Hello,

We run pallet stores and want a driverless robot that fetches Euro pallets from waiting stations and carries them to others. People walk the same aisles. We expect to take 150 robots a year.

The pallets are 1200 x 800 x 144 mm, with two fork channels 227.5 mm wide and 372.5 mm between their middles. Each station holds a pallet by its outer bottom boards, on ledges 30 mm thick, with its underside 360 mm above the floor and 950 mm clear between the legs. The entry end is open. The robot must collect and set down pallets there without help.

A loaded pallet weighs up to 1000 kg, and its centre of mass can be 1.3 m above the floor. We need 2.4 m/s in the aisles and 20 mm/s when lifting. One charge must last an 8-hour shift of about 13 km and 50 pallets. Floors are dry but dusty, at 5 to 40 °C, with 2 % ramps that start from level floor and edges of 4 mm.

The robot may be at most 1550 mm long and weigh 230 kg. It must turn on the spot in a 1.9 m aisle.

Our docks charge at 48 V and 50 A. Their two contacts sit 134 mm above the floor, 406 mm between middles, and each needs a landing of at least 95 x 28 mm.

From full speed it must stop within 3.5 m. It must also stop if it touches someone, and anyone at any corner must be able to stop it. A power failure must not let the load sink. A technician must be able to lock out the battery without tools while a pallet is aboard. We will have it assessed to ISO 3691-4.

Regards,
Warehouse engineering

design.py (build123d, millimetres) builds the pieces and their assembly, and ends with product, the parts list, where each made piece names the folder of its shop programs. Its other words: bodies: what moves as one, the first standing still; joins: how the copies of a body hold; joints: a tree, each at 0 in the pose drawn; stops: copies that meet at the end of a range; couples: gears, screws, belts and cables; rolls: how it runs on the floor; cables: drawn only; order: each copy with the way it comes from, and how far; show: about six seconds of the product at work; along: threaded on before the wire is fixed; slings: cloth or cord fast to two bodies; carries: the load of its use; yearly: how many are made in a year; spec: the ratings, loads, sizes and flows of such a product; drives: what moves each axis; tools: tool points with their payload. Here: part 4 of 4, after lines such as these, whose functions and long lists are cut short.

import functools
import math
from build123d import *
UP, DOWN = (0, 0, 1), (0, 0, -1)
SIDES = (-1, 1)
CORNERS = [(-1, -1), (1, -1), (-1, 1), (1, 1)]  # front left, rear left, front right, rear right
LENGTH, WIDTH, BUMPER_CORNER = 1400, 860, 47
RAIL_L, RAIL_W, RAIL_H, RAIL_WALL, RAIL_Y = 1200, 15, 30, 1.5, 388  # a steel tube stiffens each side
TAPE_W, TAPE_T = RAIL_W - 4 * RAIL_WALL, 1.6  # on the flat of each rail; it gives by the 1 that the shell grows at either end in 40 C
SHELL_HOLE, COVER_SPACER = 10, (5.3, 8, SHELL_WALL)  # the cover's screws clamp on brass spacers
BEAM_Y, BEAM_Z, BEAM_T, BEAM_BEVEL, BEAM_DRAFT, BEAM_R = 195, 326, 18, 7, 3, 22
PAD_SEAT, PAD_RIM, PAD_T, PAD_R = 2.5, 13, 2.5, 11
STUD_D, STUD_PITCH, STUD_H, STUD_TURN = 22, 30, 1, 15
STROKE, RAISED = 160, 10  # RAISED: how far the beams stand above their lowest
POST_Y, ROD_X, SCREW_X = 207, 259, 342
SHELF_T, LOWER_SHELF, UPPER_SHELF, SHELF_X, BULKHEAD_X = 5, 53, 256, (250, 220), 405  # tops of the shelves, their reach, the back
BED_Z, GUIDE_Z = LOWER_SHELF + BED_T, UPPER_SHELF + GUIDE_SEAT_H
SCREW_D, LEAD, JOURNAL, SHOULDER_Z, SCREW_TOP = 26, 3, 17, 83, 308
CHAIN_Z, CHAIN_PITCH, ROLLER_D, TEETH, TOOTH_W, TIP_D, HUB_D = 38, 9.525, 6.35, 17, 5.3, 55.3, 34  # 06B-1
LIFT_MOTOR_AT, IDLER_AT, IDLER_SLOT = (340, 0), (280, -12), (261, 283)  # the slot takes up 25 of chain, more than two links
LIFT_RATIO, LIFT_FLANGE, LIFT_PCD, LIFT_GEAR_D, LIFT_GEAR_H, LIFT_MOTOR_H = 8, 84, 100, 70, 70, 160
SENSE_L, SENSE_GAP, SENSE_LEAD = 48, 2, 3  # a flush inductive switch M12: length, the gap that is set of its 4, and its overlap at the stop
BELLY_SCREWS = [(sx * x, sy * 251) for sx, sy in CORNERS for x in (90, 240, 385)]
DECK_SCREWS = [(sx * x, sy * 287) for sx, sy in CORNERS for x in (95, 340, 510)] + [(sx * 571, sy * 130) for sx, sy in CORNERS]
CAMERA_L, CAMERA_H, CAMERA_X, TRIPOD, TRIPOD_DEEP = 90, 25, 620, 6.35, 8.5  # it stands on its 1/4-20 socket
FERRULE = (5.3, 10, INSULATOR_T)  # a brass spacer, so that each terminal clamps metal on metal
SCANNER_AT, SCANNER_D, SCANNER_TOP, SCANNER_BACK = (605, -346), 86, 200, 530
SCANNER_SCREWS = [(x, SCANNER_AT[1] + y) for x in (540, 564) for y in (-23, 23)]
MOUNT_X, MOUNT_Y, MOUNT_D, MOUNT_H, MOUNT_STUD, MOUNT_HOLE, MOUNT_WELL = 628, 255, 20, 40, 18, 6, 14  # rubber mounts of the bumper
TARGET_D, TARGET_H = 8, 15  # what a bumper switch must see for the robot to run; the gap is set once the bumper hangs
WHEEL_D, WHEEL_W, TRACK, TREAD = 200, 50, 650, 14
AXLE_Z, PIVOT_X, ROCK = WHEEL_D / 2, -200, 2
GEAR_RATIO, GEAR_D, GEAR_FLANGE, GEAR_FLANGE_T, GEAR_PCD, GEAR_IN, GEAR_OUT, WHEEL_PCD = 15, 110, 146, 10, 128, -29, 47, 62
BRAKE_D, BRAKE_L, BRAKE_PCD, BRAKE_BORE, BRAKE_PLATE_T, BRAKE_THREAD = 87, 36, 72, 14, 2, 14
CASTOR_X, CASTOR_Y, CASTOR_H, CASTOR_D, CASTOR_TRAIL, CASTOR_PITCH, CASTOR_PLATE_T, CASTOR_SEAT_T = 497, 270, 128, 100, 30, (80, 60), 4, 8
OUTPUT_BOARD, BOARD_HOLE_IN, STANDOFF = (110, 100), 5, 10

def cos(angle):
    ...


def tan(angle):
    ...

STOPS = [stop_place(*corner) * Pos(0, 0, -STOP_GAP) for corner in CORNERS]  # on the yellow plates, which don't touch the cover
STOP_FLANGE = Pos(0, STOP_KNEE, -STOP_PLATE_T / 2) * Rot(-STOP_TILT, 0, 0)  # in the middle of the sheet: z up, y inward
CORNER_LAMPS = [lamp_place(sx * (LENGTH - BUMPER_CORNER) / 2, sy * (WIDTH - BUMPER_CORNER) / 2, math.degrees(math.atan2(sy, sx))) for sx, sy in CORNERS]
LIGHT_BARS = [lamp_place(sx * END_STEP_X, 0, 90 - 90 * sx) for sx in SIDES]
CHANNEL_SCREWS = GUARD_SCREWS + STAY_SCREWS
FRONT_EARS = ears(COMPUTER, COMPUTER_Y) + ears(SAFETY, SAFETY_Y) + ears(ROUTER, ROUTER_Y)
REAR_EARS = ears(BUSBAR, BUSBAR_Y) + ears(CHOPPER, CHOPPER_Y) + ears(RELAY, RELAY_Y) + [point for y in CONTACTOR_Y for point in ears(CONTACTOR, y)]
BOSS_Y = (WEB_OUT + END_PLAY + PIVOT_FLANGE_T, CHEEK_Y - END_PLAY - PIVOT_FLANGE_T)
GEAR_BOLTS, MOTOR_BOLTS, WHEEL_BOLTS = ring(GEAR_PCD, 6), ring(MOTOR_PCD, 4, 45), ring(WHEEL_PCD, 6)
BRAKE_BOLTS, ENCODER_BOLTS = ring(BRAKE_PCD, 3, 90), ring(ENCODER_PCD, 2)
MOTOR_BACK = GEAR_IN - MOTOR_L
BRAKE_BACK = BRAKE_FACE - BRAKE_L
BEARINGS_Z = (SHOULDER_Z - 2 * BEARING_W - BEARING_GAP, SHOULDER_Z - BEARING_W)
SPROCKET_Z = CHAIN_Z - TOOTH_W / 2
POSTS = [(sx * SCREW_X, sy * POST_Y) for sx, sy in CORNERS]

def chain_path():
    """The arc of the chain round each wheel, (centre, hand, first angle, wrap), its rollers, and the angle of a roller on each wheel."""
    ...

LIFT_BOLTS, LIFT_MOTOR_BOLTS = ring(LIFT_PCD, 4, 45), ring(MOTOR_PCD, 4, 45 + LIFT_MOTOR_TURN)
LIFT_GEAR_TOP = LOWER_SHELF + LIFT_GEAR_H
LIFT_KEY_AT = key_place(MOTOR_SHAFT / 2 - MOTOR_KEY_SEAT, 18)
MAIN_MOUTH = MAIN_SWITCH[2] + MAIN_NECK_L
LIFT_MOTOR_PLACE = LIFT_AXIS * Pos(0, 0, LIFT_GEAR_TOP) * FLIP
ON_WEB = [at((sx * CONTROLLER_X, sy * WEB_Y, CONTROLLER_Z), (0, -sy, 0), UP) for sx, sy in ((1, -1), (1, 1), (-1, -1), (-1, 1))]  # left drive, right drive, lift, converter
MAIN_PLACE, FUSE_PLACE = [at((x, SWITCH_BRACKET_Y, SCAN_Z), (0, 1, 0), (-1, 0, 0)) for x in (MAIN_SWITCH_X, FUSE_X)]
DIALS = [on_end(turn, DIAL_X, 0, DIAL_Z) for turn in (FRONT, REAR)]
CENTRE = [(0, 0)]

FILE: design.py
# ================================================================ Harness
#
# Rails
#   48 V, 100 A: battery, main switch, main fuse, two contactors in series, fused distribution block; 16 mm2. The key switch wakes the battery.
#     Every load and both ways of charging lie behind the main switch, so its key, once drawn, locks the battery out.
#     A relay, behind the 10 A branch fuse, charges the controllers through its resistor before the contactors close.
#     A chopper, on 2 x 6 mm2, takes what a full battery can't of a stop's 3.2 kW and 2.9 kJ.
#   48 V, 50 A charge, behind a 60 A fuse; 10 mm2: the rear socket with its sunk contacts, and the two front plates,
#     which the charge contactor keeps dead off the dock.
#   24 V, 10 A: converter behind the 10 A branch fuse, to the output board, which feeds computer, safety controller, router, lamps and sounder,
#     each behind a fuse of its own. The safety controller's feed takes 4.4 A with brakes, coils and scanners, behind 6.3 A.
#   5 V, 1.5 A: the computer's USB ports, for the cameras.
#   A shift of 8 h with 15 km, half of them loaded, and 60 lifts takes 1610 of the battery's 1920 Wh: electronics 780, wheels 540, brakes 140, lift 150.
# Drives
#   Left and right wheel motor, 48 V, 30 A rated, 60 A peak: motor controllers 1 and 2, fed by 2 x 6 mm2, orange 3 x 4 mm2.
#     Each encoder goes to its controller by a green cable, and to the safety controller by a yellow one.
#   Lift motor, 48 V, 30 A rated, 23 A with the full load, held to 46 A peak: motor controller 3, with cables like those of the wheels;
#     encoder on the green cable, upper limit switch on the grey one. It never runs while the wheels do.
#   The computer commands all three controllers over a CANopen bus in the violet cables, which ends in 120 ohm at the computer and at the right controller.
#   Three brakes, 24 V, 0.85 A each: three two-pole, pulse-tested outputs of the safety controller, by yellow cables.
#     The wheel brakes give 2 x 6 N m x 15 / 0.1 m = 1800 N. They hold the robot once it stands, and back the motors up.
#     The key's fourth position frees the wheel brakes with the drives off, for pushing; with a flat battery the rear socket feeds the converter.
# Stop circuit, two channels in each yellow cable
#   Four stop buttons, four bumper switches, two scanners, the lower limit switch and the chain switch go to the safety controller. Key switch and buttons are its inputs too.
#   A trip is a stop of category 1 (IEC 60204-1; SS1 to IEC 61800-5-2). By the violet cable the controllers ramp the wheels down at 1.1 m/s2, whatever the load,
#   and the safety controller watches the ramp on both encoders. At standstill it drops the brakes, takes the torque off all three controllers and opens both drive contactors.
#   It does so sooner only if a wheel leaves the ramp, or the supply fails.
#   The ramp asks of the tyres 230 N empty, 1330 N loaded and 1560 N down 2 %, of the motors' 1600: a friction of 0.22 to 0.41, either way, with the load's centre up to 1.5 m high.
#   The 0.41 is for reversing down 2 % with a load, which the computer's map rules out: a loaded robot goes down front first.
#   From 2.4 m/s the robot stands in 2.9 m with its delays, and in 3.0 m at worst on a dusty floor (0.4). The 5 m fields cover 4.8 m ahead across its width.
#   With the beams up, or the fields shortened at a station, no point of the bumper may pass 0.10 m/s, which holds a turn to 7 degrees a second.
#   At that speed the brakes drop at once, and a stop takes at most 11 of the 18 that the bumper has left, along or across, when the targets are right out from under their switches.
#   The lift runs only while both scanners' fields are clear, and the sounder sounds while it does. If the chain switch opens, the motor stops and the screws hold the load.
# Sensors, signals and radio
#   Three cameras, the range sensor and the battery's management go to the computer; the scanners' data, aerial and service socket to the router.
#   The output board switches the sounder and seven groups of lamps; the corner lamps hang on the light bars.
# A cable holds all the cores of its load, but for the single red and black ones of the battery, the charger, the relay and the converter.
# None crosses above the battery, which lifts straight out.
# The four heavy leads that pass the rear right post are tied as one bundle to its fixed guide sleeve, above the stop disc's reach; the two thin ones go round its far side.
# Each ends in a plug or a ring lug, and is tied to the frame or its neighbours every 150; plugs, lugs and ties are left out

RED, BLACK_LEAD, ORANGE, GREY, YELLOW, GREEN, VIOLET = [f"{colour} rubber" for colour in ("red", "black", "orange", "grey", "yellow", "green", "#7a4fa3")]
CABLE_BEND = 3.6  # the radius of every bend, in diameters


def cable(d, finish, way, last="frame"):
    """A cable along its way: points as x,y,z, or a letter and the value that this coordinate goes to. It ends on the body last."""
    corners = []
    for word in way.split():
        if "," in word:
            corners.append(Vector(*map(float, word.split(","))))
        else:
            corners.append(Vector(*[float(word[1:]) if axis == word[0] else value for axis, value in zip("xyz", corners[-1])]))
    runs = [(b - a).normalized() for a, b in zip(corners, corners[1:])]
    points = [(corners[0], runs[0])]
    for corner, before, after in zip(corners[1:], runs, runs[1:]):
        half, radius = before.get_angle(after) / 2, CABLE_BEND * d
        middle = corner + (after - before).normalized() * radius * (1 / cos(half) - 1)
        points += [(corner - before * radius * tan(half), before), (middle, (before + after).normalized()), (corner + after * radius * tan(half), after)]
    through = [["frame", point, heading] for point, heading in points]
    if last != "frame":  # the last bend hangs free, and takes up the bogie's travel
        del through[-2:]
    through.append([last, corners[-1], runs[-1]])
    return {"d": d, "finish": finish, "through": [[on, [round(value, 2) for value in point], [round(value, 4) for value in heading]] for on, point, heading in through]}


CABLES = [
    cable(8, RED, "215,-16,224 x284 z136 y136 z220 y276 284,340,236 x356 z166"),  # battery plus to the main switch
    cable(8, RED, "336,328,166 z204 x272 z162"),  # main switch to the fuse box
    cable(8, BLACK_LEAD, "215,24,228 x256 z156 y120 x400 z220 x437.5"),  # battery minus to the distribution block
    cable(8, RED, "224,324,162 z212 x284 y148 z104 304,60,104 z244 x552 y-44 x509.5"),  # main fuse to the first drive contactor
    cable(8, RED, "464,-28,248 z280 y32 z248"),  # first to second drive contactor
    cable(8, RED, "509.5,44,240 x560 z160 y104 z220 x527.5"),  # second contactor to the distribution block
    cable(7, RED, "232,340,162 z220 x292 y128 z120 x560 y-188 z240 x509.5"),  # charge fuse to the charge contactor
    cable(9, ORANGE, "164,-212,236 y-176 z156 x14", "left bogie"),  # left controller to its motor
    cable(9, ORANGE, "164,212,236 y176 z156 x14", "right bogie"),  # right controller to its motor
    cable(5, GREEN, "131,-216,232 x8 y-100 z130", "left bogie"),  # left encoder
    cable(5, YELLOW, "-435.5,-56,256 x-388 z180 y-100 x-8 z130", "left bogie"),  # left encoder to the safety controller
    cable(5, GREEN, "131,216,232 x8 y100 z130", "right bogie"),  # right encoder
    cable(5, YELLOW, "-440,15,252 y40 z180 y100 x-8 z130", "right bogie"),  # right encoder to the safety controller
    cable(4, YELLOW, "-440,-65,252 y-124 x-200 z192 x0 z143.5", "left bogie"),  # left brake
    cable(4, YELLOW, "-448,15,252 y124 x-480 z192 x0 z143.5", "right bogie"),  # right brake
    cable(7, RED, "460,-172,248 z280 y-116 x28 z204 x-404 z139 x-556 y-173 x-583"),  # charge contactor to the plus plate
    cable(7, BLACK_LEAD, "437.5,112,216 x-404 z139 x-556 y173 x-583"),  # minus plate
    cable(7, RED, "240,340,162 z212 x292 y136 z128 x540 y196 x574"),  # charge fuse to the socket
    cable(7, BLACK_LEAD, "437.5,140,216 x404 z136 x488 y216 x574"),  # charging socket, minus
    cable(9, BLACK_LEAD, "452,104,224 z268 y-120 x204 z192 y-216 z228"),  # 48 V to the left controller
    cable(9, BLACK_LEAD, "437.5,132,220 x204 z124 y216 z228"),  # 48 V to the right controller
    cable(9, BLACK_LEAD, "452,132,224 z268 x276 y-40 z172 y-168 z244 x-140 y-212"),  # 48 V to the lift controller
    cable(9, ORANGE, "-164,-212,240 y-148 x304 z148 y-36 z190"),  # lift controller to its motor
    cable(9, BLACK_LEAD, "520,136,224 z276 y208 z238"),  # 48 V to the chopper
    cable(4, RED, "252,324,162 z188 y248 x220 y188 x-120 z248 y220 x-139"),  # branch fuse to the converter
    cable(4, BLACK_LEAD, "437.5,104,220 x32 z276 y220 z240 x-139"),  # converter, minus
    cable(4, RED, "260,324,162 z196 y248 x220 y140 z272 x500 y-236 z218"),  # branch fuse to the pre-charge relay
    cable(4, RED, "468,-220,218 z264 y-36 x500 y28 z248"),  # pre-charge relay to the second drive contactor
    cable(6, BLACK_LEAD, "-196,220,250 z276 y132 z212 x-440 z187.6"),  # 24 V to the output board
    cable(5, GREEN, "-192,-212,232 y-92 x308 z280 y-40 z253"),  # lift encoder
    cable(4, YELLOW, "-444,15,256 y92 x-212 z212 x268 y-32 z272 x300 z253"),  # lift brake
    cable(4, BLACK_LEAD, "-440,96,187.6 z280 x-548 y-196 z236 x-528.5"),  # 24 V to the computer
    cable(5, BLACK_LEAD, "-440,112,187.6 z284 y12 z258"),  # 24 V to the safety controller
    cable(4, BLACK_LEAD, "-440,80,187.6 z212 x-508 y180 x-456 y197"),  # 24 V to the router
    cable(5, YELLOW, "-524,15,252 y84 z187.6"),  # lamp and sounder signals
    cable(6, YELLOW, "-435.5,-52,252 x-396 z192 y-100 z240 x488 y-320 z188 x530"),  # rear scanner
    cable(6, YELLOW, "-529.5,12,252 x-556 y256 x-504 y320 z188 x-530"),  # front scanner
    cable(5, GREEN, "-448,208,218 z240 y24 x-408 y-108 x480 y-312 z188 x530"),  # rear scanner's data
    cable(5, GREEN, "-456,228,218 z244 x-504 y312 z188 x-530"),  # front scanner's data
    cable(4, VIOLET, "-508.5,-120,240 x-400 z208 x-204 z240 y-212"),  # the computer's bus to the lift controller
    cable(4, VIOLET, "-435.5,-60,252 x-420 z212 y-124 x-204 y-216 z228"),  # quick stop and safe torque off to the lift controller
    cable(4, VIOLET, "-131,-216,240 x131"),  # bus, quick stop and safe torque off on to the left controller
    cable(4, VIOLET, "144,-216,250 z272 y-112 x248 y116 x144 y216 z250"),  # on to the right controller
    cable(4, VIOLET, "-508.5,-100,240 x-424 z188 y-132 x248 y-8 z228 x215"),  # the battery's management
    cable(4, GREY, "-435.5,12,252 x-420 y120 z208 x404 y-28 x451.5"),  # first drive contactor, coil
    cable(4, GREY, "-435.5,-4,252 x-416 z200 y120 x400 y48 x451.5"),  # second drive contactor, coil
    cable(4, GREY, "-435.5,-8,256 x-392 z204 y108 x396 y-124 x436 y-172 x451.5"),  # charge contactor, coil
    cable(4, GREY, "-435.5,-16,252 x-396 z196 y112 x396 y-132 x428 y-220 x447.5"),  # pre-charge relay, coil
    cable(4, YELLOW, "-529.5,-60,256 x-584 y-232 z224 x-628 y-280 -616,-309,228"),  # front left stop button
    cable(4, YELLOW, "-435.5,-24,252 x-416 z192 y120 x400 y-84 x580 y-232 z232 x620 y-284 610,-306,235"),  # rear left stop button
    cable(4, YELLOW, "-516,15,256 y76 z224 x-628 y280 -616,309,228"),  # front right stop button
    cable(4, YELLOW, "-435.5,4,256 x-416 z224 y112 x440 z256 x628 z224 y280 616,309,228"),  # rear right stop button
    cable(4, YELLOW, "-440,-60,258 z276 y-140 z244 x412 z180 x584 y-100 z84 y-328 x628 y-301"),  # rear left bumper switch
    cable(4, YELLOW, "-448,12,258 z284 x-304 y100 z240 x384 z164 x584 z84 y328 x628 y301"),  # rear right bumper switch
    cable(4, YELLOW, "-529.5,8,256 x-584 z148 y100 z84 y328 x-628 y301"),  # front right bumper switch
    cable(4, YELLOW, "-529.5,-56,252 x-584 z116 y-100 z84 y-328 x-628 y-301"),  # front left bumper switch
    cable(4, YELLOW, "-435.5,-24,256 x-396 z188 y116 x220 z96 y260 x304 y308 x340 y288"),  # lower limit switch
    cable(4, YELLOW, "-435.5,-20,252 x-368 y-56 z95"),  # chain switch
    cable(4, GREY, "-192,-216,228 z180 y-128 x264 y96 x224 y260 x304 y308 z256 x340 y288"),  # upper limit switch
    cable(4, BLACK_LEAD, "-512,-108,243 z284 x-296 y96 z244 x624 z168 y45"),  # rear camera
    cable(4, BLACK_LEAD, "-528.5,-100,236 x-604 z172 y68 x-620"),  # front right camera
    cable(4, BLACK_LEAD, "-528.5,-108,236 x-604 z172 x-620"),  # front left camera
    cable(4, GREY, "-528.5,-116,236 x-604 y-36 z188 y0 x-621"),  # range sensor
    cable(4, GREY, "-444,-65,252 y-128 x608 z220 y0 z247"),  # key switch
    cable(4, GREY, "620,0,247 z196 y72 z228 x248 y8 x215"),  # key switch to the battery, which it wakes
    cable(4, GREY, "-448,-65,252 y-136 x604 z188 x621"),  # start button
    cable(4, GREY, "-435.5,12,256 x-404 z224 y96 x600 z188 y136 x621"),  # reset button
    cable(5, GREEN, "-456,200,218 z260 y124 x-412 z216 x224 z276 x264 z228 x608 z188 y-80 x629"),  # service socket
    cable(5, GREEN, "-516,197,212 y84 z276 y-76 z236 y-97"),  # router to computer
    cable(5, GREEN, "-524,-36,258 z280 y-76 z240 y-97"),  # safety controller to computer
    cable(3, BLACK_LEAD, "-444,197,212 y100 x-372 z248 y-140 x632 y-204 z275"),  # aerial
    cable(4, GREY, "-480,68,187.6 z220 y100 x-612 y0 z247"),  # green lamp
    cable(4, GREY, "-484,144,187.6 z228 y36 z211"),  # sounder
    cable(4, GREY, "-524,108,187.6 z208 x-572 y4 z60 x-636 -670,0,57"),  # front light bar
    cable(4, GREY, "-670,-80,57 -648,-80,60 z96 y-352 z60 y-376 -664,-394,57"),  # front left corner lamp
    cable(4, GREY, "-670,80,57 -648,80,60 z96 y352 z60 y376 -664,394,57"),  # front right corner lamp
    cable(4, GREY, "-524,128,187.6 z208 y92 x380 z168 x440 y4 x572 z60 x636 670,0,57"),  # rear light bar
    cable(4, GREY, "670,-80,57 648,-80,60 z96 y-352 z60 y-376 664,-394,57"),  # rear left corner lamp
    cable(4, GREY, "670,80,57 648,80,60 z96 y352 z60 y376 664,394,57"),  # rear right corner lamp
]


# ================================================================ Product

STEEL, SHEET_ALU, BAR_ALU = "mild steel S235", "aluminium 5052-H32", "aluminium 6061-T6"
BLACK, COVER_BLACK, PAD_GREY = "black paint", "#262728 plastic", "#4a4948 rubber"
MADE = [  # material, finish, pieces
    (STEEL, BLACK, ["Left web", "Right web", "Rear bulkhead", "Front bulkhead", "Pivot bracket", "Pivot gusset", "Pivot rib", "Wheel arch", "Outrigger", "Wall stay", "Switch bracket", "Rear castor seat",
                    "Belly plate", "Bogie boss", "Front castor seat", "Scanner bracket", "Guide plate", "Screw seat", "Guide seat", "Dowel seat", "Shelf rib", "Cleat", "Wheel guard", "Bumper rail"]),
    ("structural steel S355", BLACK, ["Lift bulkhead", "Cross tube", "Bogie arm"]),
    (STEEL, "zinc steel", ["Striker", "Stop disc", "Idler spacer"]),
    ("alloy steel 42CrMo4", "ground steel", ["Pivot pin"]),
    ("steel C45", "chrome", ["Guide rod"]),
    ("steel C45", "ground steel", ["Bearing spacer"]),
    (SHEET_ALU, "aluminium", ["Deck plate", "Rear tray", "Front tray", "Dial plate"]),
    (SHEET_ALU, BLACK, ["Side channel", "Wheel cover", "Corner channel", "Service channel", "End ledge", "Rear panel", "Front panel"]),
    (STEEL, "#f2c200 paint", ["Stop plate"]),
    (BAR_ALU, "aluminium", ["Bearing housing", "Push tube", "Guide sleeve", "Post head", "Mirrored post head"]),
    ("aluminium A356", "#c3c5c6 aluminium", ["Beam"]),
    ("rubber NR", PAD_GREY, ["End pad left", "End pad right", "Middle pad"]),
    ("rubber NR", "#333333 rubber", ["Corner patch left", "Corner patch right", "Side patch", "End patch", "Middle patch"]),
    ("ABS", COVER_BLACK, ["Top cover"]),
    ("ABS", "#323335 plastic", ["Bumper shell", "Bumper pan", "Bumper lip"]),
    ("acrylic", "#3f7bff plastic", ["Corner lens"]),
    ("acrylic", "#e4e8ff plastic", ["Bar lens"]),
    ("acetal (POM)", "black plastic", ["Insulator", "Wear strip"]),
    ("copper", "copper", ["Charging plate"]),
    ("FR4", "green", ["Output board", "Corner board", "Bar board"]),
]
FASTENERS = {
    "ISO4762 M3x8": ["Encoder screw"], "ISO4762 M4x8": ["Case screw", "Controller screw", "Bracket screw", "Switch screw"], "ISO4762 M4x10": ["Keeper screw"],
    "ISO4762 M4x50": ["Brake screw"], "ISO4762 M5x8": ["Battery screw"], "ISO4762 M5x12": ["Tray screw", "Lift gearbox screw"],
    "ISO4762 M5x16": ["Housing screw"], "ISO4762 M5x20": ["Motor screw", "Lift motor screw"], "ISO2338 6x10": ["Guide dowel"],
    "ISO4762 M6x20": ["Nut screw", "Beam screw", "Rod screw"], "ISO4762 M8x20": ["Gearbox screw"], "ISO4017 M8x12": ["Castor screw"],
    "ISO7380 M3x6": ["Board screw"], "ISO7380 M3x8": ["Lamp screw"], "ISO7380 M4x6": ["Channel screw", "Ledge screw", "Panel screw", "Dial screw", "Strip screw"], "ISO7380 M4x8": ["Insulator screw", "Socket screw"],
    "ISO7380 M5x10": ["Tube screw", "Cover screw", "Arch screw"], "ISO7380 M5x12": ["Scanner screw", "Guide plate screw"], "ISO7380 M6x8": ["Bumper screw"], "ISO7380 M6x14": ["Belly screw"],
    "ISO7380 M6x16": ["Sprocket screw"],  # at 9 N m it draws sprocket, inner rings and spacer solid against the lead screw's shoulder
    "ISO7380 M8x20": ["Wheel screw"], "ISO7380 M10x35": ["Idler bolt"],
    "ISO10642 M3x12": ["Plate screw"], "ISO10642 M4x8": ["Striker screw"], "ISO10642 M4x20": ["Head screw", "Spigot screw", "Target screw"], "ISO10642 M5x10": ["Stop screw"], "ISO10642 M5x12": ["Sleeve screw"],
    "ISO10642 M5x16": ["Terminal screw"], "ISO10642 M6x14": ["Deck screw"], "ISO10642 M6x20": ["Disc screw"],
    "ISO10511 M3": ["Plate nut"], "ISO7040 M5": ["Terminal nut"], "ISO7040 M6": ["Mount nut"], "ISO7040 M10": ["Idler nut"], "ISO7089 M10": ["Idler washer"], "CLINCH M6": ["Belly nut", "Deck nut"],
}
# Every screw in a metal thread is bought with a dry nylon patch to DIN 267-28, which holds without preload; those in acrylic or in a lock nut are plain.
PATCH = " with nylon patch, self-locking"
PATCHED = {name for names in FASTENERS.values() for name in names if name.endswith("screw")} - {"Lamp screw", "Plate screw", "Terminal screw"}
SCREW_FINISH = dict.fromkeys(["Beam screw", "Terminal screw", "Plate screw"], "zinc steel") | dict.fromkeys(["Rod screw", "Channel screw", "Ledge screw", "Panel screw", "Insulator screw", "Socket screw", "Cover screw", "Bumper screw"], "blackened steel")
PITCHES = {3: 0.5, 4: 0.7, 5: 0.8, 6: 1, TRIPOD: 1.27, 8: 1.25, 12: 1, 19: 1, 22: 1.5}


def tapped(size, points, z0, z1, male=False):
    return [{"male": male, "d": size, "pitch": PITCHES[size], "from": [x, y, z0], "to": [x, y, z1]} for x, y in points]


def bought(name, material, finish, grams, *threads):
    return {"bought": name, "material": material, "finish": finish, "grams": grams, **({"threads": sum(threads, [])} if threads else {})}


WHEEL_GEARBOX = "planetary wheel gearbox 15:1, 110 frame, taper roller bearings and lip seal, 7 kN radial"
DRIVE_MOTOR = "brushless servo motor 48 V 1000 W, 80 frame, 3.2 N m, 3500 rpm"
BRAKE = "spring-applied brake, 87 frame with its 6 N m spring set, 24 V 20 W, bore 14, with steel friction plate and varistor"
ENCODER = "two-channel safety encoder 24 V with a second output for the drive, hollow shaft 10 with clamp"
WHEEL = "polyurethane drive wheel 200 x 50 on a cast-iron centre, 800 kg"
CASTOR = "twin-wheel swivel castor 100, top plate 100 x 85, polyurethane, 350 kg"
LEAD_SCREW = "self-locking trapezoidal lead screw Tr 26 x 3, thread 225 long, end machined, with a greased flanged nut of steel lined with bronze"
BEARING = "angular contact ball bearing 7203 B 2RS, 17 x 40 x 12, matched for light preload back to back"
LIFT_GEARBOX = "planetary gearbox 8:1, 70 frame, 40 N m, 1.2 kN radial"
LIFT_SERVO = "brushless servo motor 48 V 1000 W, 80 frame, 3.2 N m, 3500 rpm, with encoder and 24 V holding brake 4 N m"
IDLER_UNIT = "idler sprocket 06B-1, 17 teeth, on a sealed ball bearing, bore 10"
STOP_BUTTON = "emergency stop for a 22 mm hole, fluted head 30 x 18, twist to release, 2 NC"
KEY_SWITCH = "panel key switch 22 mm, 4 positions, 24 V, with key"
PACK = "LiFePO4 battery 48 V 40 Ah with management, cell protection and thermistors, 50 A charge, two handles and a 120 A plug"
ISOLATOR = "battery main switch 60 V DC, 200 A on load, quarter turn, with a red key that comes out only when it is off"
SAFETY_SWITCH = "flush (shielded) inductive safety switch M12 x 1, 24 V, range 4 mm, off beyond 5.6 mm, two pulse-tested outputs that are on only while it sees metal"
GUARD = "rubber edge guard, U section for sheet 4 to 5, {} long"
LARGE_WASHER = "large washer ISO 7093 M5, 5.3 x 15 x 1"
BOUGHT = {
    "Wheel gearbox": bought(WHEEL_GEARBOX, "steel", "dark grey paint", 3000, tapped(5, MOTOR_BOLTS, GEAR_IN, GEAR_IN + 12)),
    "Wheel gearbox input": bought(WHEEL_GEARBOX, "steel", "steel", 150),

    "Wheel gearbox output": bought(WHEEL_GEARBOX, "steel", "steel", 1100, tapped(8, WHEEL_BOLTS, GEAR_OUT, GEAR_OUT - 14)),
    "Drive motor": bought(DRIVE_MOTOR, "aluminium", BLACK, 2000, tapped(4, BRAKE_BOLTS, MOTOR_BACK, MOTOR_BACK + BRAKE_THREAD)),
    "Drive rotor": bought(DRIVE_MOTOR, "steel", "steel", 800),
    "Brake": bought(BRAKE, STEEL, "zinc steel", 820, tapped(3, ENCODER_BOLTS, BRAKE_BACK, BRAKE_BACK + 8)),
    "Brake plate": bought(BRAKE, "steel", "grey steel", 78),
    "Brake disc": bought(BRAKE, "steel", "black", 80),
    "Encoder": bought(ENCODER, "aluminium", "blue paint", 70),
    "Encoder disc": bought(ENCODER, "steel", "steel", 15),
    "Wheel centre": bought(WHEEL, "cast iron", "grey paint", 2500),
    "Tyre": bought(WHEEL, "polyurethane", "#5a4a35 rubber", 480),
    "Castor plate": bought(CASTOR, "steel", "zinc steel", 550),
    "Castor fork": bought(CASTOR, "steel", "zinc steel", 500),
    "Castor wheels": bought(CASTOR, "polyurethane", "#2b2926 rubber", 650),
    "Pivot bush": bought("plain bush with collar, PTFE on bronze, 25 x 28 x 21.5", "steel with bronze and PTFE lining", "tin-plated steel", 24),
    "Guide bush": bought("wrapped composite bush 30 x 34 x 30", "steel with bronze and PTFE lining", "tin-plated steel", 46),
    "Lead screw": bought(LEAD_SCREW, "steel C45", "bright steel", 900, tapped(6, CENTRE, SPROCKET_Z + 0.5, SPROCKET_Z + 14)),
    "Lead nut": bought(LEAD_SCREW, "steel with bronze lining", "grey steel", 370),
    "Bearing outer ring": bought(BEARING, "bearing steel 100Cr6", "ground steel", 33),
    "Bearing inner ring": bought(BEARING, "bearing steel 100Cr6", "ground steel", 32),
    "Sprocket": bought("hub sprocket 06B-1, 17 teeth, finished bore 17 with keyway 5, hub faced to length", "steel C45", "steel", 170),
    "Sprocket key": bought("parallel key DIN 6885 A 5 x 5 x 18", "steel C45", "steel", 3.3),
    "Brake key": bought("parallel key DIN 6885 A 5 x 5 x 14", "steel C45", "steel", 2.5),
    **{name: bought("parallel key DIN 6885 A 6 x 6 x 16", "steel C45", "steel", 4) for name in ("Motor key", "Lift motor key")},
    "Bellows": bought("pleated bellows of polyurethane-coated polyester fabric, oblong 160 x 92, 10 folds, 255 long when open", "fabric", "black fabric", 90),
    "Sprocket washer": bought("hardened shaft end washer M6, 6.6 x 22 x 3", "steel", "blackened steel", 8),
    "Target": bought("round steel spacer, 8 x 15, tapped M4", "steel", "zinc steel", 4.5, tapped(4, CENTRE, 0, TARGET_H)),
    **{name: bought(LARGE_WASHER, "steel", "blackened steel", 1.2) for name in ("Cover washer", "Terminal washer", "Tray washer")},
    **{name: bought(f"round spacer, bore {bore}, outside {outside}, {long} long", "brass", "brass", 1.2)
       for name, (bore, outside, long) in (("Terminal spacer", FERRULE), ("Cover spacer", COVER_SPACER))},
    "Camera screw": bought("button head screw 1/4-20 UNC x 3/8" + PATCH, "steel", "blackened steel", 3.5, tapped(TRIPOD, CENTRE, 0, -9.5, True)),
    "Rail tape": bought(f"double-sided acrylic foam tape {TAPE_W:g} x {TAPE_T}, {RAIL_L} long", "foam", "dark grey rubber", 13),
    "Beam edge": bought("sponge rubber strip EPDM 8 x 20, 2300 long", "rubber EPDM", "black rubber", 230),
    **{f"{name} guard": bought(GUARD.format(length), "rubber EPDM", "black rubber", round(0.028 * length)) | {"flexible": True}
       for name, length in (("Window", 425), ("Arch", 480), ("Harness", 555), ("Corner", 210), ("Web", 385))},
    "Chain": bought(f"roller chain 06B-1, simplex, {len(chain_path()[1])} pitches, riveted endless", "steel", "grey steel", 1050),
    "Idler": bought(IDLER_UNIT, "steel C45", "steel", 70),
    "Idler race": bought(IDLER_UNIT, "bearing steel 100Cr6", "ground steel", 20),
    "Lift gearbox": bought(LIFT_GEARBOX, "steel", "dark grey paint", 1100, tapped(5, LIFT_MOTOR_BOLTS, LIFT_GEAR_TOP, LIFT_GEAR_TOP - 12)),
    "Lift gearbox output": bought(LIFT_GEARBOX, "steel", "steel", 280, tapped(6, CENTRE, SPROCKET_Z + 0.5, SPROCKET_Z + 14)),
    "Lift gearbox input": bought(LIFT_GEARBOX, "steel", "steel", 130),
    "Lift motor": bought(LIFT_SERVO, "aluminium", BLACK, 2600),
    "Lift rotor": bought(LIFT_SERVO, "steel", "steel", 1000),
    **{name: bought(SAFETY_SWITCH, "brass", "nickel", 30, tapped(12, CENTRE, 0, SENSE_L, True)) for name in ("Limit switch", "Bumper switch", "Chain switch")},
    **{name: bought("hex lock nut M12x1", "brass", "nickel", 3, tapped(12, CENTRE, -4, 0)) for name in ("Limit switch nut", "Bumper switch nut", "Chain switch nut", "Small nut")},
    "Button nut": bought("hex lock nut M19x1", "brass", "nickel", 5, tapped(19, CENTRE, -4, 0)),
    **{name: bought("hex lock nut M22x1.5", "PA6", "grey plastic", 2, tapped(22, CENTRE, -4, 0)) for name in ("Ring nut", "Sounder nut")},
    "Battery": bought(PACK, "steel", "#2f4f7a paint", 22000),
    "Battery plug": bought(PACK, "PC", "#b03020 plastic", 120),
    "Main switch": bought(ISOLATOR, "PA6", "black plastic", 190),
    "Main key": bought(ISOLATOR, "PA6", "#d8202a plastic", 8),
    "Motor controller": bought("servo controller 48 V, 30 A rated, 60 A peak, CANopen, quick-stop input and safe torque off", "aluminium", "#1f5fa8 paint", 480),
    "Converter": bought("DC/DC converter 48 V to 24 V, 240 W", "aluminium", "aluminium", 450),
    "Computer": bought("fanless industrial computer 24 V 35 W", "aluminium", "dark grey paint", 900),
    "Safety controller": bought("safety controller 24 V 6 W, PL e, with speed and stop-ramp monitoring (SLS, SS1) for two encoders and three two-pole, pulse-tested brake outputs of 2 A", "PC-ABS", "yellow plastic", 400),
    "Router": bought("Wi-Fi router 802.11ac with Ethernet switch, 24 V 6 W", "aluminium", "grey paint", 200),
    "Contactor": bought("DC contactor 48 V 100 A, coil 24 V 3 W", "PA6", "grey plastic", 300),
    "Fuse box": bought("fuse box 58 V with a clip-on lid: main fuse 100 A, charge fuse 60 A, branch fuse 10 A", "PA6", "black plastic", 120),
    "Distribution block": bought("two-pole distribution block 125 A, four ways fused at 50 A", "PA6", "#b03020 plastic", 280),
    "Pre-charge relay": bought("pre-charge relay 48 V with resistor 47 ohm, coil 24 V 1 W", "PA6", "grey plastic", 90),
    "Brake chopper": bought("brake chopper 48 V with resistor, 70 A peak, 4 kJ a stop, 150 W mean", "aluminium", "aluminium", 650),
    "Standoff": bought("hexagon standoff M3 x 10, male and female", "brass", "nickel", 2, tapped(3, CENTRE, -5, 0, True), tapped(3, CENTRE, STANDOFF, STANDOFF - 7)),
    "Scanner": bought("safety laser scanner 270 degrees, protective field 5 m, with Ethernet data, 24 V 6 W", "aluminium", "#101012 plastic", 700, tapped(5, [(x - SCANNER_AT[0], y - SCANNER_AT[1]) for x, y in SCANNER_SCREWS], SCANNER_TOP, SCANNER_TOP - 10)),
    "Camera": bought("stereo depth camera 90 x 25 x 25, USB 5 V 2 W", "aluminium", "#15181c plastic", 72, tapped(TRIPOD, [(CAMERA_H / 2, 0)], 0, TRIPOD_DEEP)),
    "Range sensor": bought("optical distance sensor M12 x 1, 24 V", "brass", "dark grey plastic", 25, tapped(12, CENTRE, -30, 0, True)),
    "Aerial": bought("Wi-Fi puck aerial, stud M12 x 1", "ABS", "black plastic", 20, tapped(12, CENTRE, -16, 0, True)),
    "Push button": bought("steel push button 19 mm, 1 NO, 24 V", "stainless steel 304", "stainless steel", 25, tapped(19, CENTRE, -30, 0, True)),
    "Service socket": bought("panel Ethernet socket 19 mm with cap", "PA6", "black plastic", 20, tapped(19, CENTRE, -22, 0, True)),
    "Charging socket": bought("two-pole charging socket 48 V 50 A", "PA6", "black plastic", 45),
    "Key switch": bought(KEY_SWITCH, "zinc", "chrome", 62, tapped(22, CENTRE, -20, -2, True)),
    "Switch key": bought(KEY_SWITCH, "brass", "nickel", 8),
    "Sounder": bought("panel sounder 22 mm, 90 dB, 24 V 0.5 W", "PA6", "black plastic", 25, tapped(22, CENTRE, -20, 0, True)),
    "Status lamp": bought("LED signal lamp 22 mm, lens 44, green, 24 V 1 W", "PC", "#19d88c plastic", 30, tapped(22, CENTRE, -20, 0, True)),
    "Stop body": bought(STOP_BUTTON, "PA6", "black plastic", 14, tapped(22, CENTRE, -11, -2, True)),
    "Stop head": bought(STOP_BUTTON, "PA6", "#d8202a plastic", 9),
    "Stop contacts": bought(STOP_BUTTON, "PA6", "grey plastic", 28),
    "Rubber mount": bought("rubber buffer mount 20 x 40 M6, stud 18 mm and tapped hole", "rubber", "black", 27, tapped(6, CENTRE, MOUNT_H, MOUNT_H - MOUNT_HOLE), tapped(6, CENTRE, 0, -MOUNT_STUD, True)),
}
PIECES = {name: {"folder": name.lower().replace(" ", "_"), "material": material, "finish": finish} for material, finish, names in MADE for name in names}
PIECES |= {name: {"bought": size + (PATCH if name in PATCHED else ""), **({"finish": SCREW_FINISH[name]} if name in SCREW_FINISH else {})} for size, names in FASTENERS.items() for name in names}
PIECES |= BOUGHT


def one(number, *names):
    return [f"{name}-{number}" for name in names]


def batch(name, count, number=1):
    """The number-th set of count copies."""
    return [f"{name}-{count * (number - 1) + k + 1}" for k in range(count)]


def put(names, way=UP, travel=60, **more):
    return {"put": [names] if isinstance(names, str) else names, "from": list(way), "travel": travel, **more}


def unit(name, steps, way, travel, **more):
    """Steps that are done on the bench, and the move that brings their result in."""
    return [{"group": name, "steps": steps}, put("@" + name, way, travel, **more)]


def way_of(place, sign=1):
    return [round(sign * value, 6) for value in Plane(place).z_dir]


HANDS = {1: "left", 2: "right"}
CORNER_NAMES = {1: "front left", 2: "rear left", 3: "front right", 4: "rear right"}
BODIES, JOINTS, STOP_LIST, COUPLES, JOINS, ORDER = {"frame": []}, [], [], [], [], []


def body(name, on, kind, point, axis, names, limits=None):
    BODIES[name] = names
    JOINTS.append({"name": name, "type": kind, "on": on, "moves": name, "at": list(point), "axis": list(axis), **({"range": limits} if limits else {})})


def join(kind, name, *others):
    JOINS.extend([name, other, kind] for other in others)


# ---- The frame: MAG fillet welds. Once it is welded, the seats of the lift are faced and bored, and the holes that deck, belly plate, trays and slot walls meet are drilled in jigs.
WEBS = ["Left web-1", "Right web-1"]
AHEAD, BEHIND, RIGHTWARD = (-1, 0, 0), (1, 0, 0), (0, 1, 0)
for name in ("Lift bulkhead-1", "Lift bulkhead-2", "Rear bulkhead-1", "Front bulkhead-1"):
    join("weld", name, *WEBS)


def bulkhead_steps(n, posts, inward):
    seats, ribs = [f"Screw seat-{post}" for post in posts], batch("Shelf rib", 2, n)
    bosses = [copy for post in posts for copy in batch("Guide seat", 4, post) + batch("Dowel seat", 2, post)]
    join("weld", f"Lift bulkhead-{n}", *seats, *bosses, *ribs)
    return [{"put": one(n, "Lift bulkhead")}, put(seats), put(bosses), put(ribs, inward, 160)]


def web_steps(n, side):
    join("weld", WEBS[n - 1], *batch("Cleat", 5, n))
    return unit(f"{HANDS[n]} web", [{"put": [WEBS[n - 1]]}, put(batch("Cleat", 5, n), (0, -side, 0))], (0, side, 0), 60)


ORDER += [*bulkhead_steps(1, (2, 4), AHEAD), *web_steps(1, -1), *unit("front lift bulkhead", bulkhead_steps(2, (1, 3), BEHIND), (0, 1, 0), 60), *web_steps(2, 1),
          put("Rear bulkhead-1", BEHIND), put("Front bulkhead-1", AHEAD)]
for n, side in enumerate(SIDES, 1):
    brackets = one(n, "Wheel arch") + batch("Outrigger", 2, n) + batch("Wall stay", 2, n) + (["Switch bracket-1"] if side > 0 else [])
    gussets = batch("Pivot gusset", 2, n)
    join("weld", WEBS[n - 1], *one(n, "Pivot bracket", "Pivot rib"), *gussets, *brackets, f"Rear castor seat-{n}")
    join("weld", f"Pivot bracket-{n}", *gussets)
    join("weld", f"Pivot rib-{n}", "Lift bulkhead-2")
    join("weld", f"Rear castor seat-{n}", "Lift bulkhead-1", "Rear bulkhead-1")
    ORDER += [put(f"Rear castor seat-{n}", (0, side, 0), 150), put(f"Pivot rib-{n}", BEHIND),
              *unit(f"{HANDS[n]} pivot bracket", [{"put": one(n, "Pivot bracket")}, put(gussets, (0, -side, 0), 80)], (0, side, 0), 60), put(brackets, (0, side, 0))]
for n, side in enumerate(SIDES, 1):  # the clinch nuts are squeezed in with a hand yoke
    join("press", WEBS[n - 1], *batch("Deck nut", 6, n), *batch("Belly nut", 6, n))
    ORDER += [{"put": batch("Belly nut", 6, n), "path": [[0, 0, 8], [0, -30 * side, 0]]}, {"put": batch("Deck nut", 6, n), "path": [[0, 0, -6], [0, 25 * side, 0], [0, 0, 40]]}]
for end, sx, nuts in (("Rear", 1, ["Deck nut-14", "Deck nut-16"]), ("Front", -1, ["Deck nut-13", "Deck nut-15"])):
    join("press", f"{end} bulkhead-1", *nuts)
    ORDER += [{"put": nuts, "path": [[0, 0, -6], [-40 * sx, 0, 0], [0, 0, 40]]}]


# ---- Bogies and castors
def castor_steps(n, travel):
    """Its screws are slid in over the wheels, two from each side."""
    return [put(one(n, "Castor plate", "Castor fork", "Castor wheels"), DOWN, travel),
            *[{"put": batch("Castor screw", 2, 2 * n - 1 + k), "path": [[0, 0, -13], [0, 40 * side, 0]]} for k, side in enumerate(SIDES)]]


for n, side in enumerate(SIDES, 1):
    hand, out, inward, front = HANDS[n], (0, side, 0), (0, -side, 0), 2 * n - 1
    axle = (0, side * TRACK / 2, AXLE_Z)
    body(f"{hand} bogie", "frame", "hinge", (PIVOT_X, side * sum(BOSS_Y) / 2, AXLE_Z), (0, 1, 0),
         one(n, "Bogie arm", "Bogie boss", "Front castor seat", "Wheel gearbox", "Drive motor", "Brake plate", "Brake", "Encoder") + batch("Pivot bush", 2, n) + batch("Gearbox screw", 6, n) + batch("Motor screw", 4, n)
         + batch("Brake screw", 3, n) + batch("Encoder screw", 2, n) + one(front, "Castor plate") + batch("Castor screw", 4, front), [-ROCK, ROCK])
    body(f"{hand} wheel", f"{hand} bogie", "hinge", axle, (0, -1, 0), one(n, "Wheel gearbox output", "Wheel centre", "Tyre") + batch("Wheel screw", 6, n))
    body(f"{hand} rotor", f"{hand} bogie", "hinge", (0, side * 200, AXLE_Z), (0, -1, 0), one(n, "Drive rotor", "Wheel gearbox input", "Motor key", "Brake key", "Brake disc", "Encoder disc"))
    STOP_LIST += [{"joint": f"{hand} bogie", "at": angle, "between": [f"Bogie arm-{n}", other]} for angle, other in ((-ROCK, f"Wheel arch-{n}"), (ROCK, f"Outrigger-{front}"))]
    COUPLES.append({"follows": f"{hand} rotor", "drive": f"{hand} wheel", "ratio": GEAR_RATIO, "between": one(n, "Wheel gearbox input", "Wheel gearbox output"), "unit": True})
    join("weld", f"Bogie arm-{n}", *one(n, "Bogie boss", "Front castor seat"))
    join("press", f"Bogie boss-{n}", *batch("Pivot bush", 2, n))
    join("clamp", *one(n, "Drive rotor", "Encoder disc"))  # the encoder's own clamping hub
    ORDER += unit(f"{hand} bogie", [
        {"put": one(n, "Bogie arm")}, put(one(n, "Bogie boss"), out), put(one(n, "Front castor seat"), DOWN), put(f"Pivot bush-{2 * n - 1}", inward), put(f"Pivot bush-{2 * n}", out),
        put(one(n, "Wheel gearbox", "Wheel gearbox input", "Wheel gearbox output"), out), put(batch("Gearbox screw", 6, n), out),
        *unit(f"{hand} motor", [{"put": one(n, "Drive motor", "Drive rotor")}, put(one(n, "Motor key", "Brake key"))], inward, 60), put(batch("Motor screw", 4, n), inward, 140),
        put(one(n, "Brake plate", "Brake", "Brake disc"), inward), put(batch("Brake screw", 3, n), inward), put(one(n, "Encoder", "Encoder disc"), inward), put(batch("Encoder screw", 2, n), inward),
        put(one(n, "Wheel centre", "Tyre"), out), put(batch("Wheel screw", 6, n), out),
        *castor_steps(front, 60)], DOWN, 220)
    ORDER += [put(one(n, "Pivot pin"), out, 90), put(one(n, "Keeper screw"), out), *castor_steps(2 * n, 140)]
for n, (sx, sy) in enumerate(CORNERS, 1):
    x, y, name = sx * CASTOR_X, sy * CASTOR_Y, CORNER_NAMES[n]
    body(f"{name} swivel", "frame" if sx > 0 else f"{name.split()[1]} bogie", "hinge", (x, y, CASTOR_H - 16), UP, one(n, "Castor fork"))
    body(f"{name} castor", f"{name} swivel", "hinge", (x + CASTOR_TRAIL, y, CASTOR_D / 2), (0, -1, 0), one(n, "Castor wheels"))

# ---- The lift: one chain turns all four screws, so the right beam keeps level with the left
TURNS = -360 / LEAD  # degrees of a right-handed screw for each mm that its nut rises
SPROCKET_SET = ("Sprocket", "Sprocket key", "Sprocket washer", "Sprocket screw")
HEADS = {1: "Post head-1", 2: "Mirrored post head-1", 3: "Mirrored post head-2", 4: "Post head-2"}
for n, (name, side) in enumerate((("lift", -1), ("right lift", 1)), 1):
    posts = (2 * n - 1, 2 * n)
    body(name, "frame", "slide", (0, side * POST_Y, GUIDE_Z), UP,
         one(n, "Beam", "Beam edge", "End pad left", "End pad right", "Middle pad") + batch("Beam screw", 4, n) + batch("Rod screw", 2, n) + batch("Nut screw", 8, n) + batch("Head screw", 8, n) + batch("Spigot screw", 4, n)
         + [copy for post in posts for copy in [*one(post, "Lead nut", "Push tube", "Guide rod", "Stop disc", "Disc screw"), HEADS[post]]], [-RAISED, STROKE - RAISED])
    STOP_LIST += [{"joint": name, "at": -RAISED, "between": [f"Stop disc-{2 * n}", "Belly plate-1"]}, {"joint": name, "at": STROKE - RAISED, "between": one(2 * n, "Stop disc", "Guide sleeve")}]
    join("glue", f"Beam-{n}", *one(n, "Beam edge", "End pad left", "End pad right", "Middle pad"))
body("lift output", "frame", "hinge", (*LIFT_MOTOR_AT, LOWER_SHELF + 20), UP, ["Lift gearbox output-1", *one(5, *SPROCKET_SET)])
body("lift rotor", "frame", "hinge", (*LIFT_MOTOR_AT, LIFT_GEAR_TOP + 50), UP, one(1, "Lift rotor", "Lift motor key", "Lift gearbox input"))
body("idler", "frame", "hinge", (*IDLER_AT, CHAIN_Z), UP, ["Idler-1"])


def sprocket_steps(n):
    return [put(one(n, name), DOWN) for name in ("Sprocket key", "Sprocket", "Sprocket washer", "Sprocket screw")]


for n, name in CORNER_NAMES.items():
    low, high = [one(k, "Bearing outer ring", "Bearing inner ring") for k in (2 * n - 1, 2 * n)]
    body(f"{name} screw", "frame", "hinge", (*POSTS[n - 1], BEARINGS_Z[1]), UP, one(n, "Lead screw", "Bearing spacer", *SPROCKET_SET) + [low[1], high[1]])
    join("press", f"Bearing housing-{n}", low[0], high[0])
    join("press", f"Lead screw-{n}", low[1], high[1])
    join("press", f"Guide sleeve-{n}", *batch("Guide bush", 2, n))
    JOINS += [[seat, dowel, "press"] for seat, dowel in zip(batch("Dowel seat", 2, n), batch("Guide dowel", 2, n))]
    join("glue", f"Bellows-{n}", f"Guide plate-{n}", HEADS[n])
    ORDER += unit(f"{name} screw", [
        {"put": one(n, "Lead screw", "Lead nut")}, put(one(n, "Push tube"), UP, 220), put(batch("Nut screw", 4, n), DOWN, 90),
        *unit(f"{name} bearings", [{"put": one(n, "Bearing housing")}, put(low, DOWN), put(one(n, "Bearing spacer")), put(high)], DOWN, 60), *sprocket_steps(n)], UP, 260)
    ORDER += [put(batch("Housing screw", 4, n), UP, 260), put(batch("Guide dowel", 2, n))]
    ORDER += unit(f"{name} guide", [
        {"put": one(n, "Guide sleeve")}, put(f"Guide bush-{2 * n - 1}", DOWN), put(f"Guide bush-{2 * n}"), put(one(n, "Guide plate")), put(batch("Sleeve screw", 3, n))], UP, 130)
    ORDER += [put(batch("Guide plate screw", 4, n)), put(one(n, "Bellows"), UP, 70)]
    ORDER += unit(f"{name} rod", [{"put": one(n, "Guide rod")}, put(HEADS[n]), put(batch("Spigot screw", 2, n))], UP, 290)
    ORDER += [put(batch("Head screw", 4, n)), put(one(n, "Stop disc"), DOWN), put(one(n, "Disc screw"), DOWN)]
COUPLES += [{"follows": "front left screw", "drive": "lift", "ratio": TURNS, "between": one(1, "Lead screw", "Lead nut"), "unit": True}]
COUPLES += [{"follows": name, "drive": "front left screw", "between": ["Sprocket-1", f"Sprocket-{n}"], "belt": "Chain-1", "ratio": 1}
            for n, name in ((2, "rear left screw"), (3, "front right screw"), (4, "rear right screw"), (5, "lift output"))]
COUPLES += [{"follows": "idler", "drive": "front left screw", "between": ["Sprocket-1", "Idler-1"], "belt": "Chain-1", "crossed": True},
            {"follows": "right lift", "drive": "front right screw", "ratio": 1 / TURNS, "between": one(3, "Lead nut", "Lead screw"), "unit": True},
            {"follows": "lift rotor", "drive": "lift output", "ratio": LIFT_RATIO, "between": one(1, "Lift gearbox input", "Lift gearbox output"), "unit": True}]
ORDER += unit("lift gearbox", [{"put": one(1, "Lift gearbox", "Lift gearbox input", "Lift gearbox output")}, *sprocket_steps(5)], UP, 260)
ORDER += [put(batch("Lift gearbox screw", 4), UP, 230)]
ORDER += unit("lift motor", [{"put": one(1, "Lift motor", "Lift rotor")}, put("Lift motor key-1", way_of(LIFT_MOTOR_PLACE * LIFT_KEY_AT))], UP, 200)
ORDER += [put(batch("Lift motor screw", 4), UP, 170), put("Idler spacer-1", DOWN), put(one(1, "Idler", "Idler race"), DOWN), put("Idler bolt-1", DOWN), put("Idler washer-1"), put("Idler nut-1"),
          {"put": ["Chain-1"], "in_place": "threaded"}, put(batch("Limit switch", 2), (0, 1, 0)), put(batch("Limit switch nut", 2), (0, 1, 0), 40),
          put("Chain switch-1"), put("Chain switch nut-1")]

# ---- Electrics
for n, name in enumerate([*batch("Motor controller", 3), "Converter-1"], 1):
    inward = way_of(ON_WEB[n - 1])
    ORDER += [{"put": [name], "path": [[10 * value for value in inward], [0, 0, 180]]}, put(batch("Controller screw", 2, n), inward)]
ORDER += unit("belly plate", [{"put": ["Belly plate-1"]}, put(batch("Wear strip", 2)), put(batch("Strip screw", 4))], DOWN, 60)
ORDER += [put(batch("Belly screw", len(BELLY_SCREWS)), DOWN), put(one(1, "Battery", "Battery plug"), UP, 280), put(batch("Battery screw", 4), UP, 280), put("Cross tube-1"), put(batch("Tube screw", 2))]
ORDER += unit("front tray", [{"put": ["Front tray-1"]}, put("Sounder-1", DOWN), put("Sounder nut-1")], UP, 130)
ORDER += [put("Rear tray-1", UP, 130), put(batch("Tray washer", 8), UP, 130), put(batch("Tray screw", 8), UP, 130)]
ORDER += [put([*one(1, "Computer", "Safety controller", "Router", "Distribution block", "Brake chopper", "Pre-charge relay"), *batch("Contactor", 3), *batch("Standoff", 4)], UP, 130),
          put(batch("Case screw", len(REAR_EARS + FRONT_EARS)), UP, 130), put("Output board-1", UP, 110), put(batch("Board screw", 4), UP, 110)]
for n, (end, sx) in enumerate((("Rear", 1), ("Front", -1)), 1):
    join("snap", f"{end} bulkhead-1", *batch("Window guard", 2, n), f"Arch guard-{n}")
    join("snap", *one(n, "Lift bulkhead", "Harness guard"))
    join("snap", WEBS[n - 1], f"Corner guard-{n}")
    ORDER += [put([*batch("Window guard", 2, n), f"Arch guard-{n}"], (sx, 0, 0), 20), put(one(n, "Harness guard"), (-sx, 0, 0), 12), put(one(n, "Corner guard"), (0, -sx, 0), 20)]
join("snap", "Right web-1", "Web guard-1")
ORDER += [put("Web guard-1", RIGHTWARD, 20), put(one(1, "Fuse box", "Main switch"), RIGHTWARD), put(batch("Switch screw", 4), RIGHTWARD)]

# ---- The slot and its ends
ORDER += [put(batch("Rubber mount", 4), DOWN), put(batch("Mount nut", 4)), put(batch("Bumper switch", 4)), put(batch("Bumper switch nut", 4), UP, 40)]
for n, end in enumerate((BEHIND, AHEAD), 1):
    ORDER += [{"put": one(n, "End ledge"), "path": [[0, 0, 5], [80 * end[0], 0, 0]]}, put(batch("Ledge screw", 3, n), end, 80)]
ORDER += [put("Charging socket-1", BEHIND), put(batch("Socket screw", 2), BEHIND)]
for n in (1, 2):
    ORDER += unit(f"charging plate {n}", [{"put": one(n, "Insulator")}, put(one(n, "Charging plate"), AHEAD), put(batch("Terminal screw", 2, n) + batch("Plate screw", 2, n), AHEAD),
                                          *[put(batch(name, 2, n), BEHIND) for name in ("Plate nut", "Terminal spacer", "Terminal washer", "Terminal nut")]], AHEAD, 60)
ORDER += [put(batch("Insulator screw", 4), AHEAD)]
ORDER += unit("rear panel", [{"put": ["Rear panel-1"]}, put("Camera-1"), put("Camera screw-1", DOWN), put([*batch("Push button", 2), "Service socket-1"], BEHIND),
                             {"put": batch("Button nut", 3), "path": [[-32, 0, 0], [0, 0, 60]]}], BEHIND, 80)
ORDER += unit("front panel", [{"put": ["Front panel-1"]}, put(["Camera-2", "Camera-3"]), put(["Camera screw-2", "Camera screw-3"], DOWN), put("Range sensor-1", AHEAD),
                              {"put": ["Small nut-1"], "path": [[32, 0, 0], [0, 0, 60]]}], AHEAD, 80)
for n, (end, side, corner) in enumerate(((BEHIND, (0, -1, 0), "Corner channel-1"), (AHEAD, RIGHTWARD, "Service channel-1")), 1):
    ORDER += [put(batch("Panel screw", 2, n), end, 80)]
    ORDER += unit(f"scanner {n}", [{"put": one(n, "Scanner")}, put(one(n, "Scanner bracket")), put(batch("Scanner screw", 4, n))], side, 130)
    ORDER += [put(batch("Bracket screw", 2, n), side, 130), put(one(n, "Wheel guard"), side), put(batch("Arch screw", 4, n), side),
              put([*one(n, "Side channel", "Wheel cover"), corner], side), put(batch("Channel screw", len(CHANNEL_SCREWS), n), side)]
body("main key", "frame", "slide", tuple((MAIN_PLACE * Pos(0, 0, MAIN_MOUTH)).position), RIGHTWARD, ["Main key-1"], [0, 25])
JOINTS[-1]["loose"] = True

# ---- The bumper: two-part polyurethane adhesive on primed faces, which takes on ABS, acrylic and plated steel alike
# Its four mounts give 12 N/mm, so it trips at 80 N and takes 340 N to reach the end of its travel. It counts as part of the frame
LAMPS = [(f"{kind} lens-{n}", f"{kind} board-{n}", way_of(place, -1)) for kind, places in (("Corner", CORNER_LAMPS), ("Bar", LIGHT_BARS)) for n, place in enumerate(places, 1)]
join("glue", "Bumper shell-1", "Bumper pan-1", *batch("Striker", 4), *batch("Bumper lip", 2), *[lamp[0] for lamp in LAMPS])
for n in HANDS:
    join("glue", f"Rail tape-{n}", f"Bumper rail-{n}", "Bumper shell-1")
join("glue", "Bumper pan-1", *batch("Striker", 4))
ORDER += unit("bumper", [
    {"put": ["Bumper shell-1"]},
    *[put(glass, way, 80) for glass, _, way in LAMPS], *[put(batch(name, 2), DOWN, 80) for name in ("Rail tape", "Bumper rail")], put(batch("Bumper lip", 2)), put("Bumper pan-1", DOWN),
    *[put(batch(name, 2, n), inward, 100) for name in ("Striker", "Target") for n, inward in enumerate((AHEAD, BEHIND), 1)], put(batch("Striker screw", 4) + batch("Target screw", 4), DOWN),
    # The ring stays open on its inner side: the lamps' boards go in there once the adhesive has cured, and come out the same way.
    *[step for n, (_, board, way) in enumerate(LAMPS, 1) for step in (put(board, way, 120), put(batch("Lamp screw", 2, n), way, 120))]], DOWN, 120)
ORDER += [put(batch("Bumper screw", 4), DOWN)]

# ---- Deck, cover and beams: everything is wired before the cover goes on. With the beams off, cover and deck lift over the posts.
PATCHES = [*batch("Corner patch left", 2), *batch("Corner patch right", 2), *batch("Side patch", 2), *batch("End patch", 2), "Middle patch-1"]
join("glue", "Top cover-1", *PATCHES)
for n, (name, end, inward) in enumerate((("Status lamp-1", AHEAD, BEHIND), ("Key switch-1", BEHIND, AHEAD)), 1):
    ORDER += [*unit(f"dial {n}", [{"put": one(n, "Dial plate")}, put(name, end), put(one(4 + n, "Ring nut"), inward)], end, 60), put(batch("Dial screw", 2, n), end)]
body("key", "frame", "slide", tuple(DIALS[1].position), BEHIND, ["Switch key-1"], [0, 25])
JOINTS[-1]["loose"] = True
ORDER += [*unit("deck plate", [{"put": ["Deck plate-1"]}, put("Aerial-1"), put("Small nut-2", DOWN)], UP, 60), put(batch("Deck screw", len(DECK_SCREWS)))]
for n, place in enumerate(STOPS, 1):
    behind, outward = way_of(place, -1), way_of(place * STOP_FLANGE * Rot(90, 0, 0))
    ORDER += unit(f"stop {n}", [{"put": one(n, "Stop plate")}, put(one(n, "Stop body", "Stop head"), way_of(place)), put(one(n, "Ring nut"), behind), put(one(n, "Stop contacts"), behind)], outward, 80)
ORDER += [put(batch("Stop screw", 8)), *unit("top cover", [{"put": ["Top cover-1"]}, put(PATCHES)], UP, 180), *[put(batch(f"Cover {name}", 4)) for name in ("spacer", "washer", "screw")], put("Switch key-1", BEHIND)]
for n, hand in HANDS.items():
    ORDER += unit(f"{hand} beam", [{"put": one(n, "Beam")}, put(one(n, "End pad left", "End pad right", "Middle pad")), put(one(n, "Beam edge"), DOWN)], UP, 60)
    ORDER += [put(batch("Beam screw", 4, n) + batch("Rod screw", 2, n))]
ORDER += [put("Main key-1", RIGHTWARD)]

PAYLOAD_KG, WHEEL_SPEED, LIFT_SPEED = 1000, round(math.degrees(2400 / AXLE_Z)), 20
PADS = [copy for n in HANDS for copy in one(n, "End pad left", "End pad right", "Middle pad")]

product = {
    "name": "Pallet-lifting autonomous mobile robot",
    "yearly": 150,
    "pieces": PIECES,
    "bodies": BODIES,
    "joins": JOINS,
    "joints": JOINTS,
    "stops": STOP_LIST,
    "couples": COUPLES,
    "drives": [
        *[{"joint": f"{hand} wheel", "by": one(n, "Drive motor", "Drive rotor"), "rated": 45, "peak": 80, "speed": WHEEL_SPEED, "brake": True} for n, hand in HANDS.items()],
        # 3.2 N m x 8 x 2 pi / 3 mm, at efficiencies of 0.97 (gearbox), 0.95 (chain) and 0.27 (screws, at a friction of 0.1)
        {"joint": "lift", "by": one(1, "Lift motor", "Lift rotor"), "rated": 13000, "peak": 20000, "speed": LIFT_SPEED, "brake": True},
    ],
    "tools": [{"on": f"Beam-{n}", "at": [0, side * BEAM_Y, BEAM_Z + BEAM_T + PAD_SEAT + PAD_T + STUD_H], "payload_kg": PAYLOAD_KG / 2} for n, side in enumerate(SIDES, 1)],
    "rolls": {"along": list(AHEAD), "wheels": [[f"{hand} wheel", f"Tyre-{n}"] for n, hand in HANDS.items()] + [[f"{name} castor", f"Castor wheels-{n}"] for n, name in CORNER_NAMES.items()]},
    "slings": [[f"Bellows-{n}", "frame", "lift" if n < 3 else "right lift"] for n in CORNER_NAMES],
    # The load lies on the beams while it is lifted, and on the deck in travel: at worst on the four corner patches alone.
    "carries": [{"on": PADS, "newtons": 9.81 * PAYLOAD_KG}, {"on": PATCHES[:4], "newtons": 9.81 * PAYLOAD_KG}],
    "cables": CABLES,
    "order": ORDER,
    "show": [{"light": True, "seconds": 0.3}, {"move": {"roll": 500}, "seconds": 1.5}, {"move": {"lift": STROKE - RAISED}, "seconds": 1.8},
             {"move": {"roll": 0}, "seconds": 1.5}, {"move": {"lift": -RAISED}, "seconds": 1.6}],
    "spec": {"size": [LENGTH, WIDTH, 340 + RAISED], "grams": 206000, "volts": 48, "run_hours": 8},
}
